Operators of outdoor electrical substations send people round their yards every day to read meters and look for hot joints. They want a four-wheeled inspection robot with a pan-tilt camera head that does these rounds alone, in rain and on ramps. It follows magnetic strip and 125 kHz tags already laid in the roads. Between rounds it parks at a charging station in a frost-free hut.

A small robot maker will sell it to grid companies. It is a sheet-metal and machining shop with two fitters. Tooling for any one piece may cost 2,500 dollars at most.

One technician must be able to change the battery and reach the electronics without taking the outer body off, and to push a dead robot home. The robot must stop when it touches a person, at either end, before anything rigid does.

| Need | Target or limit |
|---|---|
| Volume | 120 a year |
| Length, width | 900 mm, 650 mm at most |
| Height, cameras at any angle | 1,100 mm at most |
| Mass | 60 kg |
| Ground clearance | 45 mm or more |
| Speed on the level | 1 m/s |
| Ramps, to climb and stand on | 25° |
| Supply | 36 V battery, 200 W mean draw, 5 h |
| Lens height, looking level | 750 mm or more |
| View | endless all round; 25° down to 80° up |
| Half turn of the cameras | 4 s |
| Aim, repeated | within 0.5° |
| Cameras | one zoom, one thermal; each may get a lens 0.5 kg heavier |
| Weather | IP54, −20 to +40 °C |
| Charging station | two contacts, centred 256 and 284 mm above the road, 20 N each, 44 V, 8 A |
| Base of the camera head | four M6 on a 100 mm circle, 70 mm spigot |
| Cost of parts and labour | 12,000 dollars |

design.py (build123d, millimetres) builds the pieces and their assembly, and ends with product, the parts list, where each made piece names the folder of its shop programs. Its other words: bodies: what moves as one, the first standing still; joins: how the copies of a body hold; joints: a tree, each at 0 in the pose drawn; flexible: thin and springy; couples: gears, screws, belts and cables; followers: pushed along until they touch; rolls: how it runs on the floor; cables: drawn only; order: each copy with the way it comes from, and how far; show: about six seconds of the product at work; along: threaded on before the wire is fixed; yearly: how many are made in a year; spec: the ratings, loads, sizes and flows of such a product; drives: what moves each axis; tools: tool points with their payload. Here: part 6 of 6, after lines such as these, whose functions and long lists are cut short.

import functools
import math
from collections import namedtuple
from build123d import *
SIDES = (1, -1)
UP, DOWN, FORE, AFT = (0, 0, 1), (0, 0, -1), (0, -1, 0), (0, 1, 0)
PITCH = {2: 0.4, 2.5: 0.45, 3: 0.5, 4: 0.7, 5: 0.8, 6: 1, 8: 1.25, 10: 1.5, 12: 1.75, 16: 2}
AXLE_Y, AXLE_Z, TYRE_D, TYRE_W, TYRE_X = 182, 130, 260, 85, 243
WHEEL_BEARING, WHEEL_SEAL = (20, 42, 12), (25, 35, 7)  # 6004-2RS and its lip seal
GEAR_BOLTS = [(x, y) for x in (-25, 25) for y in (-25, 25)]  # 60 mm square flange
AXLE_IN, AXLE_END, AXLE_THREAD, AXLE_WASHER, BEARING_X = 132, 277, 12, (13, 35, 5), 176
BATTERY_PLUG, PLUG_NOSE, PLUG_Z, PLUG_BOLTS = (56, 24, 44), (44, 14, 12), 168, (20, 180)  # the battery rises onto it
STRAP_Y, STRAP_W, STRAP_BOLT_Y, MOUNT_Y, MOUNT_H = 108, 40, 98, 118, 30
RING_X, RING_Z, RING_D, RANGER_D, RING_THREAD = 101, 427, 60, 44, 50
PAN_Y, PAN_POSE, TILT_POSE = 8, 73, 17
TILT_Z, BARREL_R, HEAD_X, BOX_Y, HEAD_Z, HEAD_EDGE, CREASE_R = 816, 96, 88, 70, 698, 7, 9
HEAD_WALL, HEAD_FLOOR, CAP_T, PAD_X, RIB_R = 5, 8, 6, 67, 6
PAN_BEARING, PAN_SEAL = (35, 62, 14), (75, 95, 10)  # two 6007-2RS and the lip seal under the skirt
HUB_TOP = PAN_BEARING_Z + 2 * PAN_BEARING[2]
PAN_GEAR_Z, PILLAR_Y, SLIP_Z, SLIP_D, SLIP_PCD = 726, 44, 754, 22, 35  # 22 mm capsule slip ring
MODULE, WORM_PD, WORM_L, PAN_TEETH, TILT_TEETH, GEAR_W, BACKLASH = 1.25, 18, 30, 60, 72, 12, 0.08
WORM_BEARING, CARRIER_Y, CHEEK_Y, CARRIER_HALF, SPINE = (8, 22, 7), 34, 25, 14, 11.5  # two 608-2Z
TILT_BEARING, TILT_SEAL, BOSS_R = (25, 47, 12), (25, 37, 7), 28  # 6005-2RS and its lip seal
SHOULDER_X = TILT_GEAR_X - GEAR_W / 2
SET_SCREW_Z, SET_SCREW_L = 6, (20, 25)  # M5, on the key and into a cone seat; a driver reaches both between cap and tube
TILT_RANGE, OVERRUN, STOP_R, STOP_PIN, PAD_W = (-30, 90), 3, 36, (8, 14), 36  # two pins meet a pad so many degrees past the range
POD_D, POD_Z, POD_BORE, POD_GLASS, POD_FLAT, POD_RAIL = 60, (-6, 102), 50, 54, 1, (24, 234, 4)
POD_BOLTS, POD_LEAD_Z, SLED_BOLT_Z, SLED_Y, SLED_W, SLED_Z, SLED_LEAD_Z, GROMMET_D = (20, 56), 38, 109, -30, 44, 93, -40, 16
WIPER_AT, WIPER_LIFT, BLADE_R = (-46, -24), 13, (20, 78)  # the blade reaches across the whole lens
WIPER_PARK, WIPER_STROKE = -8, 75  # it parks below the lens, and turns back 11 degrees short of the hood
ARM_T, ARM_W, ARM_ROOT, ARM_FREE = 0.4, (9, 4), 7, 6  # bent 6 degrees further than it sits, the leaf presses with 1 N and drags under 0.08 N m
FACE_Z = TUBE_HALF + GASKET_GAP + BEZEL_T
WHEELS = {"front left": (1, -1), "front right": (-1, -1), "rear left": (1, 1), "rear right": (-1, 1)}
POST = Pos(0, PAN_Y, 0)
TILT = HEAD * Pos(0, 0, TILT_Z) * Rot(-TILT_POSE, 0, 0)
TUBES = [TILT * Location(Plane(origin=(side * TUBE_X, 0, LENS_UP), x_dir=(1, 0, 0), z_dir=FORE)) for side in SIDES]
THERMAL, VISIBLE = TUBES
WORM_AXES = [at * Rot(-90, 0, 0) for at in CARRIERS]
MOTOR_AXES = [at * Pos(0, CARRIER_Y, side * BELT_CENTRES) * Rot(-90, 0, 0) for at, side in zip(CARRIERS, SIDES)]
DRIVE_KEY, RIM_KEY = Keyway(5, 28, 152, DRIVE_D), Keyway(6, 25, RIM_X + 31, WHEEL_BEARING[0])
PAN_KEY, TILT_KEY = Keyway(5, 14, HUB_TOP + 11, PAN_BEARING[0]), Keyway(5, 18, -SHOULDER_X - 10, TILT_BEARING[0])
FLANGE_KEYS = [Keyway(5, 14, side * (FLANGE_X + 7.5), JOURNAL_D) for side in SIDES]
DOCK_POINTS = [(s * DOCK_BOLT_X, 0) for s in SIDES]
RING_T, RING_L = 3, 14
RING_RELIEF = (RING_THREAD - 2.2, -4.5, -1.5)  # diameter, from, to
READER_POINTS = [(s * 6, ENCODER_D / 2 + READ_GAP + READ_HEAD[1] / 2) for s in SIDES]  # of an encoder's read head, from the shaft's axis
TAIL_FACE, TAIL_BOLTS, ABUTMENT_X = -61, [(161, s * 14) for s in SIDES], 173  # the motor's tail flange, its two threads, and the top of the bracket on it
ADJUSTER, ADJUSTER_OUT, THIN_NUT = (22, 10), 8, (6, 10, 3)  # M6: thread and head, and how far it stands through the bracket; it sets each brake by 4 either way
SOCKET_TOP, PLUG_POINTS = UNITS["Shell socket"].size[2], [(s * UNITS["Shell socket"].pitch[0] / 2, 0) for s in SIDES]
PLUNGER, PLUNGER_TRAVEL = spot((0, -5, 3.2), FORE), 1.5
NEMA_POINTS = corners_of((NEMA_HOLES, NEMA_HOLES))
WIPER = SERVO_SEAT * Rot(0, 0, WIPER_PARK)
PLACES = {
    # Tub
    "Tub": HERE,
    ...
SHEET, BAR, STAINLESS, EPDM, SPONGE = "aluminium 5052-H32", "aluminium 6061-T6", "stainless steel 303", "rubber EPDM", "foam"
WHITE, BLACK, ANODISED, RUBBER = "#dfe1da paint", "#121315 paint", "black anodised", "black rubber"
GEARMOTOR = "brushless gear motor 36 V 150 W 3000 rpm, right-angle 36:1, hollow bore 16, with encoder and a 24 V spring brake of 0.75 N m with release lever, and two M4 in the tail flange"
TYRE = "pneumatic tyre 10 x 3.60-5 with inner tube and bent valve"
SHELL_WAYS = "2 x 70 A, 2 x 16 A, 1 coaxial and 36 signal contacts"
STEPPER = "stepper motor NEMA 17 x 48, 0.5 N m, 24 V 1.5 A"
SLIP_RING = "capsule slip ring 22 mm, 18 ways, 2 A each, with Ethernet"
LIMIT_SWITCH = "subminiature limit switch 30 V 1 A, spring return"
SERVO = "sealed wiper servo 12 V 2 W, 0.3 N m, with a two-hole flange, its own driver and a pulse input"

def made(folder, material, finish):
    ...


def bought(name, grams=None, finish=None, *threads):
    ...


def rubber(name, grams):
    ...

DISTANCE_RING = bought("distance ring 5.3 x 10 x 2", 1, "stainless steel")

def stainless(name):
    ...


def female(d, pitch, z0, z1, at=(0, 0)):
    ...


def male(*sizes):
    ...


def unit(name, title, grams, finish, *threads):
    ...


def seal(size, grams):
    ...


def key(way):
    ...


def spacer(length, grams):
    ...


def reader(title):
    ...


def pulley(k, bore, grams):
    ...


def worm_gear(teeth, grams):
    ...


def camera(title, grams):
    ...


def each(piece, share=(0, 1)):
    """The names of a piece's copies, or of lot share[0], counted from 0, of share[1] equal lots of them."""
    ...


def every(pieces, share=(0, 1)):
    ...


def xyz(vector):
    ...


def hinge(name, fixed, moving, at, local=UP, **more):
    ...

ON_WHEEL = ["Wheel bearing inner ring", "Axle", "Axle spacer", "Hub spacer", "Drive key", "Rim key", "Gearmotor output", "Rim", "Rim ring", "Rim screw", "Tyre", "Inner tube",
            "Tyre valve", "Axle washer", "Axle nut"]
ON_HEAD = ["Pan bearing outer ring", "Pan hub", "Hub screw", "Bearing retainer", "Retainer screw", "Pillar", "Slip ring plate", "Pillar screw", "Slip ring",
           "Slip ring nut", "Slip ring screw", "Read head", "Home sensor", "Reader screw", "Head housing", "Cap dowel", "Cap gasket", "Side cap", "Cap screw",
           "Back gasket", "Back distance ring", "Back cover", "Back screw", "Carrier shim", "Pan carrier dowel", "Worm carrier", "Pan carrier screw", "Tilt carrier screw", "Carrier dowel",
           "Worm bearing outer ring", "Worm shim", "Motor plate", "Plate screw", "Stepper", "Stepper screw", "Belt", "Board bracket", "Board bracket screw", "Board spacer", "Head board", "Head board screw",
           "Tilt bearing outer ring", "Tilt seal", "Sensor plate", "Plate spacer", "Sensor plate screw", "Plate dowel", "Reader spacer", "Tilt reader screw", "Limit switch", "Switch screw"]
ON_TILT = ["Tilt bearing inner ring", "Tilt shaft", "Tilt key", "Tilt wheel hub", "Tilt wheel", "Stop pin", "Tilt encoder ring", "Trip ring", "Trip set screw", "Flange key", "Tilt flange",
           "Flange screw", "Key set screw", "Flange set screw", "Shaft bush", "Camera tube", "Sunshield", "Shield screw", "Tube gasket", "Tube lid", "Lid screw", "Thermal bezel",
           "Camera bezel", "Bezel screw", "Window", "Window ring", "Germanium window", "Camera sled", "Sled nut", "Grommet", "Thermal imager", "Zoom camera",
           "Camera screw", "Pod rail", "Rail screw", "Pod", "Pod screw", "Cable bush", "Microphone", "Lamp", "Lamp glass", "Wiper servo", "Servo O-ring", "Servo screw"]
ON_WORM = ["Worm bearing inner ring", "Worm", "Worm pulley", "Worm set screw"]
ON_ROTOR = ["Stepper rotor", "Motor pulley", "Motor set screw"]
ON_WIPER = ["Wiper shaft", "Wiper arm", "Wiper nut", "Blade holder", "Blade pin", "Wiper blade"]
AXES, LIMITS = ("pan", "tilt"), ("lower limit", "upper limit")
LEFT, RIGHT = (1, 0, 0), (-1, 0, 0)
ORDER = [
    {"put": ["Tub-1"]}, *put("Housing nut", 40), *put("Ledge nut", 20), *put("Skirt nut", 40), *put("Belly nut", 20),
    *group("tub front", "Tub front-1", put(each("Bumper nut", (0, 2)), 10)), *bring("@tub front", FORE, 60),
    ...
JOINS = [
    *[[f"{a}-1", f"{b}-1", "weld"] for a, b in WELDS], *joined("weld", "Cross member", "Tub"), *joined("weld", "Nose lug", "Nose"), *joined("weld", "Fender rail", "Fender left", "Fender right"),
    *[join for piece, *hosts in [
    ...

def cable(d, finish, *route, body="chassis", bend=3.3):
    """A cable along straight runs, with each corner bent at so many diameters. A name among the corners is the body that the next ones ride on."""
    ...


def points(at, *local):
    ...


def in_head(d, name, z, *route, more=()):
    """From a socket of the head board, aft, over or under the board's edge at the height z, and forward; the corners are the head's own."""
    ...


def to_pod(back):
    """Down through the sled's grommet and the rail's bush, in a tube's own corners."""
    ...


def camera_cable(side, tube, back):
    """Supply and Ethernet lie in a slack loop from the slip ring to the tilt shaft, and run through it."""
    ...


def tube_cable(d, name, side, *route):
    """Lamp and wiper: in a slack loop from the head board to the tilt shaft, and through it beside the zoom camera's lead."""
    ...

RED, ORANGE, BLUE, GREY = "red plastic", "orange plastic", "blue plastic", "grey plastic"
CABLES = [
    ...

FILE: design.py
    in_head(2.5, "pan encoder", 770, (-30, 52, 770), (-30, 30, SLIP_Z - 9), (-10, 30, SLIP_Z - 9)),
    in_head(2.5, "home", 770, (-43, 52, 770), (-36, 24, SLIP_Z - 9), (-30, -30, SLIP_Z - 9), (-10, -30, SLIP_Z - 9)),
    in_head(2.5, "tilt encoder", 853, *[(x, 0, TILT_Z + READER_POINTS[0][1]) for x in (25, SHOULDER_X)]),
    *[in_head(2, name, 852, (x, s * 31, 852), (x, s * 31, TILT_Z + 15), (PAD_X - 11.4, s * 31, TILT_Z + 15)) for s, x, name in zip(SIDES, (45, 36), ("rear limit", "front limit"))],
    camera_cable(1, THERMAL, -5), camera_cable(-1, VISIBLE, -20),
    cable(3, GREY, *points(THERMAL, (0, -18, -5), *to_pod(POD_Z[1] - 30)), body="cameras"),
    tube_cable(2.5, "lamp", -1, (42, -18, SLED_LEAD_Z), *to_pod(POD_Z[1] - 34.5)),
    tube_cable(3, "wiper", 1, (46, 0, -72), (WIPER_AT[0], 0, -72), (*WIPER_AT, 55), (*WIPER_AT, FACE_Z - 48)),
]

product = {
    "name": "Four-wheel substation inspection robot",
    "yearly": 120,
    "pieces": {
        "Tub": made("tub", SHEET, BLACK),
        "Tub front": made("tub_front", SHEET, BLACK),
        "Tub rear": made("tub_rear", SHEET, BLACK),
        "Cross member": made("cross_member", SHEET, BLACK),
        "Housing nut": bought("CLINCH M6"),
        "Ledge nut": bought("CLINCH M5"),
        "Skirt nut": bought("CLINCH M5"),
        "Bumper nut": bought("CLINCH M6"),
        "Belly nut": bought("CLINCH M5"),
        "Skirt gasket": made("skirt_gasket", SPONGE, RUBBER),
        "Skirt distance ring": bought("flanged spacer bush 5.3 x 9 x 4", 3, "stainless steel"),
        "Tail seal": made("tail_seal", SPONGE, RUBBER),
        "Nose seal": made("nose_seal", SPONGE, RUBBER),
        "Slot grommet": rubber("oval grommet 40 x 22 x 2", 2),
        "Floor bush": rubber("cable bush 10 x 8, bore 4", 1),
        "Drain valve": rubber("push-in one-way drain valve 10 x 8", 1),
        "Bumper gland": bought("GLAND M12"),
        "Gland nut": bought("gland locknut M12x1.5", 2, "black plastic", female(12, 1.5, 0, 4)),
        "Bumper spacer": made("bumper_spacer", BAR, ANODISED),
        "Bumper beam": made("bumper_beam", BAR, ANODISED),
        "Bumper screw": stainless("ISO4762 M6x50"),
        "Safety edge": bought("hollow rubber safety edge 22 x 34, normally closed, 24 V 1 A, 3 to switch and 21 of overtravel", 263, RUBBER),
        "Tow eye": bought("eye bolt M6 stainless", 30, "stainless steel", male(6, 1, 0, -12)),
        "Release seal": rubber("flat sealing washer 22 x 30 x 1", 1),
        "Brake release": bought("pull-and-turn handle M22 with sheath stops for four Bowden cables, and a normally closed contact 24 V 1 A", 140, "black plastic", male(22, 1.5, 0, -12)),
        "Release nut": bought("locknut M22x1.5", 14, "steel", female(22, 1.5, 0, 5)),
        "Wheel housing": made("wheel_housing", BAR, ANODISED),
        "Housing screw": stainless("ISO4762 M6x16"),
        "Wheel bearing outer ring": bought("BEARING 6004"),
        "Wheel bearing inner ring": bought("BEARING 6004"),
        "Wheel seal": seal(WHEEL_SEAL, 6),
        "Axle": made("axle", "steel C45", "zinc steel"),
        "Axle spacer": made("axle_spacer", STAINLESS, "stainless steel"),
        "Hub spacer": made("hub_spacer", STAINLESS, "stainless steel"),
        "Drive key": key(DRIVE_KEY),
        "Rim key": key(RIM_KEY),
        "Gearmotor": bought(GEARMOTOR, 2300, "dark grey paint", *[female(5, 0.8, 0, -12, p) for p in GEAR_BOLTS], *[female(4, 0.7, TAIL_FACE, TAIL_FACE + 8, p) for p in TAIL_BOLTS]),
        "Gearmotor output": bought(GEARMOTOR, 110, "steel"),
        "Gearmotor screw": stainless("ISO4762 M5x20"),
        "Cable bracket": made("cable_bracket", SHEET, "aluminium"),
        "Cable bracket screw": stainless("ISO7380 M4x8"),
        "Cable adjuster": bought("Bowden cable adjuster M6 for a 5 mm sheath", 7, "zinc steel", male(6, 1, 0, -ADJUSTER[0])),
        "Adjuster nut": stainless("ISO4035 M6"),
        "Rim": {**made("rim", "aluminium A356", "aluminium"), "inside": "black paint"},
        "Rim ring": made("rim_ring", SHEET, ANODISED),
        "Rim screw": stainless("ISO4762 M4x16"),
        "Tyre": {**bought(TYRE, 950, RUBBER), "material": "rubber"},
        "Inner tube": {**bought(TYRE, 130, RUBBER), "material": "rubber"},
        "Tyre valve": bought(TYRE, 12, "blackened steel"),
        "Axle washer": bought("hardened washer DIN 6340 13 x 35 x 5", 32, "black oxide steel"),
        "Axle nut": bought("self-locking all-metal nut DIN 980 M12", 17, "stainless steel", female(AXLE_THREAD, PITCH[AXLE_THREAD], 0, 12)),
        "Belly plate": made("belly_plate", SHEET, BLACK),
        "Belly gasket": made("belly_gasket", SPONGE, RUBBER),
        "Belly distance ring": DISTANCE_RING,
        "Belly screw": stainless("ISO7380 M5x12"),
        "Battery pad": made("battery_pad", EPDM, RUBBER),
        "Battery": bought("LiFePO4 battery 36 V 35 Ah, 40 A, with grips, protection board, thermistor, a switched charge port and a gauge on RS-485", 13000, "#27496d plastic"),
        "Battery plug": bought("blind-mate drawer plug, 2 x 50 A, 2 x 15 A and 4 signal pins", 70, "black plastic", *[
            {"male": False, "d": 4, "pitch": PITCH[4], **{end: [s * PLUG_BOLTS[0], BATTERY_PLUG[1] / 2 - depth, PLUG_BOLTS[1] - PLUG_Z] for end, depth in (("from", 0), ("to", 10))}} for s in SIDES]),
        "Battery strap": made("battery_strap", SHEET, "aluminium"),
        "Battery plug screw": stainless("ISO7380 M4x10"),
        "Strap pad": made("strap_pad", SPONGE, RUBBER),
        "Strap screw": stainless("ISO4762 M5x10"),
        "Rubber mount": bought("rubber mount 20 x 30, M5 stud and nut", 18, RUBBER, male(5, 0.8, 0, -8), female(5, 0.8, MOUNT_H, MOUNT_H - 8)),
        "Tray": made("tray", SHEET, "aluminium"),
        "Tray screw": stainless("ISO7380 M5x8"),
        "Motor driver": unit("Motor driver", "two-channel brushless motor driver 36 V, 2 x 15 A, with safe torque off, forward and reverse enables and separately fed 24 V brake outputs", 380, ANODISED),
        "Contactor": unit("Contactor", "DC contactor 48 V 50 A, coil 24 V 3 W, with a mirror contact and an auxiliary make contact", 180, "black plastic"),
        "Precharge resistor": unit("Precharge resistor", "aluminium-cased resistor 47 ohm 50 W", 45, "aluminium"),
        "Service bracket": made("service_bracket", SHEET, "aluminium"),
        "Service nut": bought("CLINCH M5"),
        "Service bracket screw": stainless("ISO7380 M5x10"),
        "Fuse holder": unit("Fuse holder", "rear-wired fuse holder with MIDI fuse 58 V 40 A under a clip-on cover", 60, "#b3261e plastic"),
        "Fuse block": unit("Fuse block", "rear-wired fuse block with a negative bar and blade fuses 58 V: 10 A, 7.5 A, 3 A and 1 A", 90, "black plastic"),
        "Shell socket": unit("Shell socket", "modular socket, keyed: " + SHELL_WAYS, 110, "light grey paint", *[female(4, PITCH[4], SOCKET_TOP, SOCKET_TOP - 8, p) for p in PLUG_POINTS]),
        "Service screw": stainless("ISO7380 M4x10"),
        "Guide sensor": unit("Guide sensor", "magnetic guide sensor bar, 16 points, 12 V 1 W, RS-485", 110, "black plastic"),
        "Tag reader": unit("Tag reader", "potted RFID reader 125 kHz, 12 V 1 W, RS-485", 90, "black plastic"),
        "Computer": unit("Computer", "fanless industrial computer 12 V 15 W", 750, "dark grey paint"),
        "Network switch": unit("Network switch", "Ethernet switch, 7 ports, 12 V 2 W", 160, "#3b4a5a paint"),
        "Radio": unit("Radio", "wireless bridge 802.11n, 12 V 5 W", 140, "light grey paint"),
        "Converter 12 V": unit("Converter 12 V", "fused DC converter 36 V to 12 V 60 W", 180, "aluminium"),
        "Converter 24 V": unit("Converter 24 V", "fused DC converter 36 V to 24 V 120 W", 200, "aluminium"),
        "Floor screw": stainless("ISO7380 M4x10"),
        "Sensor screw": stainless("ISO7380 M3x10"),
        "Computer screw": stainless("ISO7380 M4x10"),
        "Unit screw": stainless("ISO7380 M3x8"),
        "Board standoff": bought("STANDOFF M3x8"),
        "Power board": made("power_board", "FR4", "green"),
        "Motion board": made("motion_board", "FR4", "green"),
        "Board screw": stainless("ISO7380 M3x6"),
        "Bridge": made("bridge", SHEET, "aluminium"),
        "Bridge nut": bought("CLINCH M6"),
        "Pedestal dowel": stainless("ISO2338 6x14"),
        "Bridge screw": stainless("ISO4762 M5x12"),
        "Shell": made("shell", SHEET, WHITE),
        "Nose": made("nose", SHEET, WHITE),
        "Nose lug": made("nose_lug", SHEET, WHITE),
        "Lug nut": bought("CLINCH M5"),
        "Lug screw": stainless("ISO7380 M5x12"),
        "Nose nut": bought("CLINCH M3"),
        "Nose gasket": made("nose_gasket", SPONGE, RUBBER),
        "Nose distance ring": bought("distance ring 3.2 x 6 x 2", 0.3, "stainless steel"),
        "Nose cover": made("nose_cover", SHEET, WHITE),
        "Nose screw": stainless("ISO7380 M3x8"),
        "Tail": made("tail", SHEET, WHITE),
        "Shell plug": bought("modular plug, keyed: " + SHELL_WAYS, 130, "light grey paint"),
        "Shell plug screw": stainless("ISO7380 M4x10"),
        "Door nut": bought("CLINCH M4"),
        "Door gasket": made("door_gasket", SPONGE, RUBBER),
        "Door distance ring": DISTANCE_RING,
        "Door": made("door", SHEET, WHITE),
        "Door screw": stainless("ISO7380 M4x10"),
        "Deck lid nut": bought("CLINCH M4"),
        "Deck lid gasket": made("deck_lid_gasket", SPONGE, RUBBER),
        "Deck lid distance ring": DISTANCE_RING,
        "Deck lid": made("deck_lid", SHEET, WHITE),
        "Deck lid screw": stainless("ISO7380 M4x10"),
        "Skirt screw": stainless("ISO7380 M5x12"),
        "Fender left": made("fender_left", SHEET, WHITE),
        "Fender right": made("fender_right", SHEET, WHITE),
        "Fender rail": made("fender_rail", SHEET, WHITE),
        "Fender gasket": made("fender_gasket", SPONGE, RUBBER),
        "Fender distance ring": DISTANCE_RING,
        "Fender nut": bought("CLINCH M4"),
        "Fender screw": stainless("ISO7380 M4x10"),
        "Rating plate": made("rating_plate", SHEET, "aluminium"),
        "Port gasket": made("port_gasket", EPDM, RUBBER),
        "Charging block": made("charging_block", "phenolic laminate", "black plastic"),
        "Charging contact": made("charging_contact", "brass C360", "brass"),
        "Contact screw": stainless("ISO4762 M4x12"),
        "Dock sensor": bought("infrared docking sensor 12 V 0.3 W", 10, "#1d3f7a plastic", *[female(3, 0.5, 0, 6, p) for p in DOCK_POINTS]),
        "Dock screw": stainless("ISO7380 M3x14"),
        "Block stud": bought("STUD M3x25", None, WHITE),
        "Block nut": stainless("ISO10511 M3"),
        "Button seal": rubber("flat sealing washer 22 x 30 x 1", 1),
        "Status lamp": bought("LED dome lamp 12 V 1 W, M22", 35, "#d5e2f2 plastic", male(22, 1.5, 0, -14)),
        "Stop button": bought("emergency stop button 22 mm, two normally closed contacts, 24 V 6 A", 60, "red plastic", male(22, 1.5, 0, -12)),
        "Main switch": bought("battery main switch 48 V 50 A, M22", 80, "black plastic", male(22, 1.5, 0, -12)),
        "Button nut": bought("locknut M22x1.5", 4, "black plastic", female(22, 1.5, 0, 5)),
        "Panel": made("panel", SHEET, BLACK),
        "Cheek left": made("cheek_left", SHEET, BLACK),
        "Cheek right": made("cheek_right", SHEET, BLACK),
        "Panel gasket": made("panel_gasket", SPONGE, RUBBER),
        "Panel distance ring": DISTANCE_RING,
        "Deck grommet": rubber("oval grommet 40 x 22 x 2", 2),
        "Panel base": made("panel_base", SHEET, BLACK),
        "Panel stud": bought("STUD M4x12"),
        "Panel nut": stainless("ISO10511 M4"),
        "Bezel seal": rubber("flat sealing washer 50 x 60 x 1", 1),
        "Ranger bezel": {**made("ranger_bezel", BAR, "aluminium"), "threads": [male(RING_THREAD, 1.5, RING_RELIEF[1], -RING_L)]},
        "Bezel nut": bought("ring nut M50x1.5", 9, "black plastic", female(RING_THREAD, 1.5, 0, 7)),
        "Ranger": bought("ultrasonic ranger 44 mm, 12 V 0.7 W", 20, "black plastic"),
        "Panel seal": rubber("flat sealing washer 12 x 16 x 1", 0.2),
        "Panel camera": bought("driving camera M12, 12 V 1 W", 15, "chrome", male(12, 1, 0, -14)),
        "Camera nut": bought("panel nut M12x1", 3, "steel", female(12, 1, 0, 4)),
        "Pilot lamp": {**bought("LED 5"), "finish": "#7d8a8c plastic"},
        "Antenna": bought("glass-fibre antenna 2.4 GHz 8 dBi on an M12 elbow base with two flats", 160, "#8f9496 plastic", male(12, 1, 0, -10)),
        "Antenna nut": bought("panel nut M12x1", 3, "steel", female(12, 1, 0, 4)),
        "Pedestal front": made("pedestal_front", SHEET, WHITE),
        "Pedestal left": made("pedestal_left", SHEET, WHITE),
        "Pedestal back": made("pedestal_back", SHEET, WHITE),
        "Pedestal right": made("pedestal_right", SHEET, WHITE),
        "Pedestal top": made("pedestal_top", SHEET, WHITE),
        "Pedestal base": made("pedestal_base", SHEET, WHITE),
        "Pedestal gasket": made("pedestal_gasket", EPDM, RUBBER),
        "Pedestal screw": stainless("ISO4762 M6x20"),
        "Mount nut": bought("CLINCH M6"),
        "Blanking nut": bought("CLINCH M3"),
        "Blanking screw": stainless("ISO7380 M3x6"),
        "Hatch nut": bought("CLINCH M4"),
        "Hatch gasket": made("hatch_gasket", SPONGE, RUBBER),
        "Hatch distance ring": DISTANCE_RING,
        "Hatch": made("hatch", SHEET, WHITE),
        "Hatch screw": stainless("ISO7380 M4x10"),
        "Head socket": bought("circular socket, 19 ways, 5 A, keyed, M22", 30, "steel", male(22, 1.5, 0, -14), male(22, 1.5, 3, 14)),
        "Socket nut": bought("locknut M22x1.5", 4, "black plastic", female(22, 1.5, 0, 5)),
        "Head plug": bought("circular plug, 19 ways, 5 A, keyed, M22", 45, "steel", female(22, 1.5, 0, 10)),
        "Head mount": made("head_mount", BAR, "aluminium"),
        "Mount screw": stainless("ISO4762 M6x16"),
        "Neck": made("neck", BAR, WHITE),
        "Neck screw": stainless("ISO10642 M4x16"),
        "Pan base": made("pan_base", BAR, ANODISED),
        "Neck O-ring": bought("ORING 145x2"),
        "Pan seal": seal(PAN_SEAL, 35),
        "Pan spindle": made("pan_spindle", STAINLESS, "stainless steel"),
        "Spindle screw": stainless("ISO4762 M5x16"),
        "Pan bearing inner ring": bought("ball bearing 6007-2RS, 35 x 62 x 14", 55, "steel"),
        "Pan bearing outer ring": bought("ball bearing 6007-2RS, 35 x 62 x 14", 100, "steel"),
        "Pan key": key(PAN_KEY),
        "Wheel shim": made("wheel_shim", "stainless steel 304", "stainless steel"),
        "Pan wheel hub": made("pan_wheel_hub", BAR, "aluminium"),
        "Pan wheel": worm_gear(PAN_TEETH, 175),
        "Pan locknut": bought("locknut KMK 7, M35x1.5, with its own locking insert", 60, "steel", female(35, 1.5, 0, 9)),
        "Pan encoder ring": bought("magnetic encoder ring 30 x 48, absolute track and index mark", 35, "blackened steel"),
        "Pan hub": made("pan_hub", BAR, ANODISED),
        "Hub screw": stainless("ISO10642 M5x12"),
        "Bearing retainer": made("bearing_retainer", SHEET, "aluminium"),
        "Retainer screw": stainless("ISO7380 M3x8"),
        "Pillar": spacer(SLIP_Z - HUB_TOP, 14),
        "Slip ring plate": made("slip_ring_plate", SHEET, "aluminium"),
        "Pillar screw": stainless("ISO7380 M4x8"),
        "Slip ring": bought(SLIP_RING, 35, "black plastic"),
        "Slip ring core": bought(SLIP_RING, 10, "black plastic"),
        "Slip ring sleeve": rubber("rubber coupling sleeve 8 x 16 x 8", 2),
        "Lead grip": rubber("cable bush 16 x 12, bore 9", 2),
        "Slip ring nut": bought("CLINCH M3"),
        "Slip ring screw": stainless("ISO7380 M3x8"),
        "Read head": reader("absolute encoder read head, 17 bit, 5 V 0.6 W"),
        "Home sensor": reader("Hall home sensor 5 V 0.1 W"),
        "Reader screw": stainless("ISO7380 M3x8"),
        "Head housing": made("head_housing", "aluminium A356", WHITE),
        "Cap dowel": bought("ISO2338 4x12"),
        "Cap gasket": {**bought("O-ring cord 1.5, spliced endless", 1.5, RUBBER), "material": "rubber NBR"},
        "Side cap": made("side_cap", BAR, WHITE),
        "Cap screw": stainless("ISO10642 M4x16"),
        "Back gasket": made("back_gasket", SPONGE, RUBBER),
        "Back distance ring": DISTANCE_RING,
        "Back cover": made("back_cover", SHEET, WHITE),
        "Back screw": stainless("ISO7380 M4x10"),
        "Carrier shim": made("carrier_shim", "stainless steel 304", "stainless steel"),
        "Pan carrier dowel": bought("ISO2338 4x16"),
        "Worm carrier": made("worm_carrier", BAR, "aluminium"),
        "Pan carrier screw": stainless("ISO7380 M4x16"),
        "Tilt carrier screw": stainless("ISO4762 M4x35"),
        "Carrier dowel": bought("ISO2338 4x35"),
        "Worm bearing outer ring": bought("BEARING 608"),
        "Worm bearing inner ring": bought("BEARING 608"),
        "Worm": made("worm", "steel C45", "steel"),
        "Worm shim": made("worm_shim", "stainless steel 304", "stainless steel"),
        "Motor plate": made("motor_plate", SHEET, "aluminium"),
        "Plate screw": stainless("ISO4762 M3x8"),
        "Stepper": bought(STEPPER, 290, "blackened steel", *[female(3, 0.5, 0, -4.5, p) for p in NEMA_POINTS]),
        "Stepper rotor": bought(STEPPER, 70, "steel"),
        "Stepper screw": stainless("ISO4762 M3x6"),
        "Motor pulley": pulley(0, 5, 6),
        "Worm pulley": pulley(1, WORM_BEARING[0], 17),
        "Motor set screw": stainless("ISO4026 M3x6"),
        "Worm set screw": stainless("ISO4026 M3x6"),
        "Belt": {**bought("toothed belt GT2, 140 x 6", 2, RUBBER), "material": "rubber"},
        "Board bracket": made("board_bracket", SHEET, "aluminium"),

        "Board bracket screw": stainless("ISO7380 M4x10"),
        "Board spacer": bought("STANDOFF M3x8"),
        "Head board": made("head_board", "FR4", "green"),
        "Head board screw": stainless("ISO7380 M3x6"),
        "Tilt bearing outer ring": bought("BEARING 6005"),
        "Tilt bearing inner ring": bought("BEARING 6005"),
        "Tilt seal": seal(TILT_SEAL, 7),
        "Tilt shaft": made("tilt_shaft", STAINLESS, "stainless steel"),
        "Tilt key": key(TILT_KEY),
        "Tilt wheel hub": made("tilt_wheel_hub", BAR, "aluminium"),
        "Tilt wheel": worm_gear(TILT_TEETH, 385),
        "Stop pin": bought("ISO2338 8x14"),
        "Tilt encoder ring": bought("magnetic encoder ring 25 x 48, absolute track", 40, "blackened steel"),
        "Trip ring": made("trip_ring", BAR, "aluminium"),
        "Trip set screw": stainless("ISO4026 M3x8"),
        "Sensor plate": made("sensor_plate", SHEET, "aluminium"),
        "Plate spacer": bought("spacer 4.3 x 8 x 3", 1, "steel"),
        "Sensor plate screw": stainless("ISO4762 M4x12"),
        "Plate dowel": bought("ISO2338 4x12"),
        "Reader spacer": bought("spacer 3.2 x 7 x 3", 0.3, "aluminium"),
        "Tilt reader screw": stainless("ISO7380 M3x10"),
        "Switch plunger": bought(LIMIT_SWITCH, 0.1, "red plastic"),
        "Limit switch": bought(LIMIT_SWITCH, 2, "black plastic"),
        "Switch screw": stainless("ISO4762 M2x10"),
        "Flange key": key(FLANGE_KEYS[0]),
        "Tilt flange": made("tilt_flange", BAR, WHITE),
        "Flange screw": stainless("ISO10642 M4x16"),
        "Key set screw": stainless("ISO4026 M5x20"),
        "Flange set screw": bought("cone-point set screw DIN 914 M5 x 25", 3, "stainless steel", male(5, PITCH[5], 0, 2 - SET_SCREW_L[1])),
        "Shaft bush": rubber("cable bush 12 x 10, bore 7.5", 1),
        "Camera tube": made("camera_tube", "aluminium 6063-T6", WHITE),
        "Sunshield": made("sunshield", SHEET, WHITE),
        "Shield screw": stainless("ISO7380 M3x8"),
        "Tube gasket": made("tube_gasket", EPDM, RUBBER),
        "Tube lid": made("tube_lid", SHEET, WHITE),
        "Lid screw": stainless("ISO7380 M3x14"),
        "Thermal bezel": made("thermal_bezel", BAR, WHITE),
        "Camera bezel": made("camera_bezel", BAR, WHITE),
        "Bezel screw": stainless("ISO10642 M3x16"),
        "Window": {**bought("optical glass 80 x 4", 50, "clear"), "material": "glass"},
        "Window ring": made("window_ring", BAR, ANODISED),
        "Germanium window": bought("coated germanium window 42 x 2", 15, "#d9a3d6 plastic"),
        "Camera sled": made("camera_sled", SHEET, "aluminium"),
        "Sled nut": bought("CLINCH M4"),
        "Grommet": rubber("cable grommet 16 x 2, bore 10", 1),
        "Thermal imager": camera("thermal imager 384 x 288 with 25 mm motor lens, 12 V 4 W, Ethernet", 480),
        "Zoom camera": camera("zoom camera block 1080p 30x, 12 V 6 W, Ethernet", 400),
        "Camera screw": stainless("ISO7380 M3x8"),
        "Pod rail": made("pod_rail", SHEET, WHITE),
        "Rail screw": stainless("ISO7380 M4x12"),
        "Pod": made("pod", BAR, WHITE),
        "Pod screw": stainless("ISO10642 M3x8"),
        "Cable bush": rubber("cable bush 7 x 12, bore 3", 1),
        "Microphone": bought("outdoor microphone 12 V 0.3 W", 35, "#e6e8e2 plastic"),
        "Lamp": bought("LED lamp module 12 V 5 W with reflector", 60, "chrome"),
        "Lamp glass": {**bought("toughened glass 53 x 3", 16, "clear"), "material": "glass"},
        "Wiper servo": bought(SERVO, 24, "black plastic"),
        "Servo O-ring": bought("ORING 6.5x1"),
        "Servo screw": stainless("ISO4762 M3x6"),
        "Wiper shaft": bought(SERVO, 4, "steel", male(3, 0.5, WIPER_LIFT + ARM_T - 0.1, WIPER_LIFT + 5)),
        "Wiper arm": {**made("wiper_arm", "stainless spring steel 301", "blackened steel"), "flexible": True},
        "Blade holder": made("blade_holder", "PA12", "black plastic"),
        "Blade pin": stainless("ISO2338 3x8"),
        "Wiper blade": made("wiper_blade", EPDM, RUBBER),
        "Wiper nut": stainless("ISO10511 M3"),
    },
    "bodies": {
        "chassis": ["Tub-1"],
        **{f"{name} wheel": every(ON_WHEEL, (k, 4)) for k, name in enumerate(WHEELS)},
        "head": every(ON_HEAD), "cameras": every(ON_TILT), "wiper": every(ON_WIPER),
        **{f"{name} worm": every(ON_WORM, (k, 2)) for k, name in enumerate(AXES)},
        **{f"{name} rotor": every(ON_ROTOR, (k, 2)) for k, name in enumerate(AXES)},
        **{name: [plunger] for name, plunger in zip(LIMITS, each("Switch plunger"))},
    },
    "joins": JOINS,
    "joints": [
        *[hinge(name, "chassis", f"{name} wheel", Pos(side * TYRE_X, end * AXLE_Y, AXLE_Z), LEFT) for name, (side, end) in WHEELS.items()],
        hinge("pan", "chassis", "head", POST * Pos(0, 0, HEAD_Z)),
        hinge("tilt", "head", "cameras", TILT, RIGHT, range=[angle - TILT_POSE for angle in TILT_RANGE]),
        hinge("wiper", "cameras", "wiper", WIPER, range=[0, WIPER_STROKE]),
        *[hinge(f"{name} worm", "head", f"{name} worm", at) for name, at in zip(AXES, WORM_AXES)],
        *[hinge(f"{name} rotor", "head", f"{name} rotor", at) for name, at in zip(AXES, MOTOR_AXES)],
        *[{**hinge(name, "head", name, at, DOWN, range=[0, PLUNGER_TRAVEL]), "type": "slide"} for name, at in zip(LIMITS, PLACES["Switch plunger"])],
    ],
    "followers": [{"joint": name, "between": [plunger, "Trip ring-1"], "toward": -1} for name, plunger in zip(LIMITS, each("Switch plunger"))],
    "couples": [
        {"follows": "pan worm", "drive": "pan", "ratio": PAN_TEETH, "between": ["Worm-1", "Pan wheel-1"]},
        {"follows": "tilt worm", "drive": "tilt", "ratio": -TILT_TEETH, "between": ["Worm-2", "Tilt wheel-1"]},
        *[{"follows": f"{name} rotor", "drive": f"{name} worm", "between": [f"Motor pulley-{n}", f"Worm pulley-{n}"], "belt": f"Belt-{n}"} for n, name in enumerate(AXES, 1)],
    ],
    # Wheels: 0.48 N m x 36 x 0.87. Pan and tilt: 0.2 and 0.25 N m at full speed, x 120 and 144 x 0.35 in the worm, which holds without power.
    # Wheel brakes: 0.75 N m x 36 = 27 N m each, which holds it on 25 degrees. The controller keeps to 0.5 m/s on ramps over 10 degrees and to 0.2 over 15,
    # and to 0.2 m/s astern and within 1 m of what the rangers see. From there it stops in 15: 3 to switch, 8 until the brakes bite, and 4 of braking.
    # A safety edge gives 24; the nose's lip lies 23 behind its tip, and the tow eyes 37.
    "drives": [
        *[{"joint": name, "by": [f"Gearmotor-{n}", f"Gearmotor output-{n}"], "rated": 15, "peak": 30, "speed": 500, "brake": True} for n, name in enumerate(WHEELS, 1)],
        {"joint": "pan", "by": ["Stepper-1", "Stepper rotor-1"], "rated": 8, "peak": 16, "speed": 60},
        {"joint": "tilt", "by": ["Stepper-2", "Stepper rotor-2"], "rated": 10, "peak": 20, "speed": 30},
        {"joint": "wiper", "by": ["Wiper servo-1", "Wiper shaft-1"], "rated": 0.2, "peak": 0.3, "speed": 150},
    ],
    "tools": [{"on": f"Camera tube-{n}", "at": xyz((at * Pos(0, 0, FACE_Z)).position), "payload_kg": 0.5} for n, at in enumerate(TUBES, 1)],  # a heavier lens in either tube
    "rolls": {"along": list(FORE), "wheels": [[name, f"Tyre-{n}"] for n, name in enumerate(WHEELS, 1)]},
    "cables": CABLES,
    "order": ORDER,
    "show": [
        {"move": {"roll": 400, "pan": -PAN_POSE, "tilt": -TILT_POSE}, "seconds": 1.8},
        {"move": {"pan": -130, "tilt": 50}, "seconds": 2.2},
        {"move": {"wiper": WIPER_STROKE}, "seconds": 0.5},
        {"move": {"wiper": 0}, "seconds": 0.5},
        {"move": {"roll": 800, "pan": 0, "tilt": -30}, "seconds": 2.6},
    ],
    "spec": {"grams": 60000, "volts": 36, "watts": 200, "ip": 54, "run_hours": 5, "mates": [["Head mount-1", "PCD 100"]]},
}
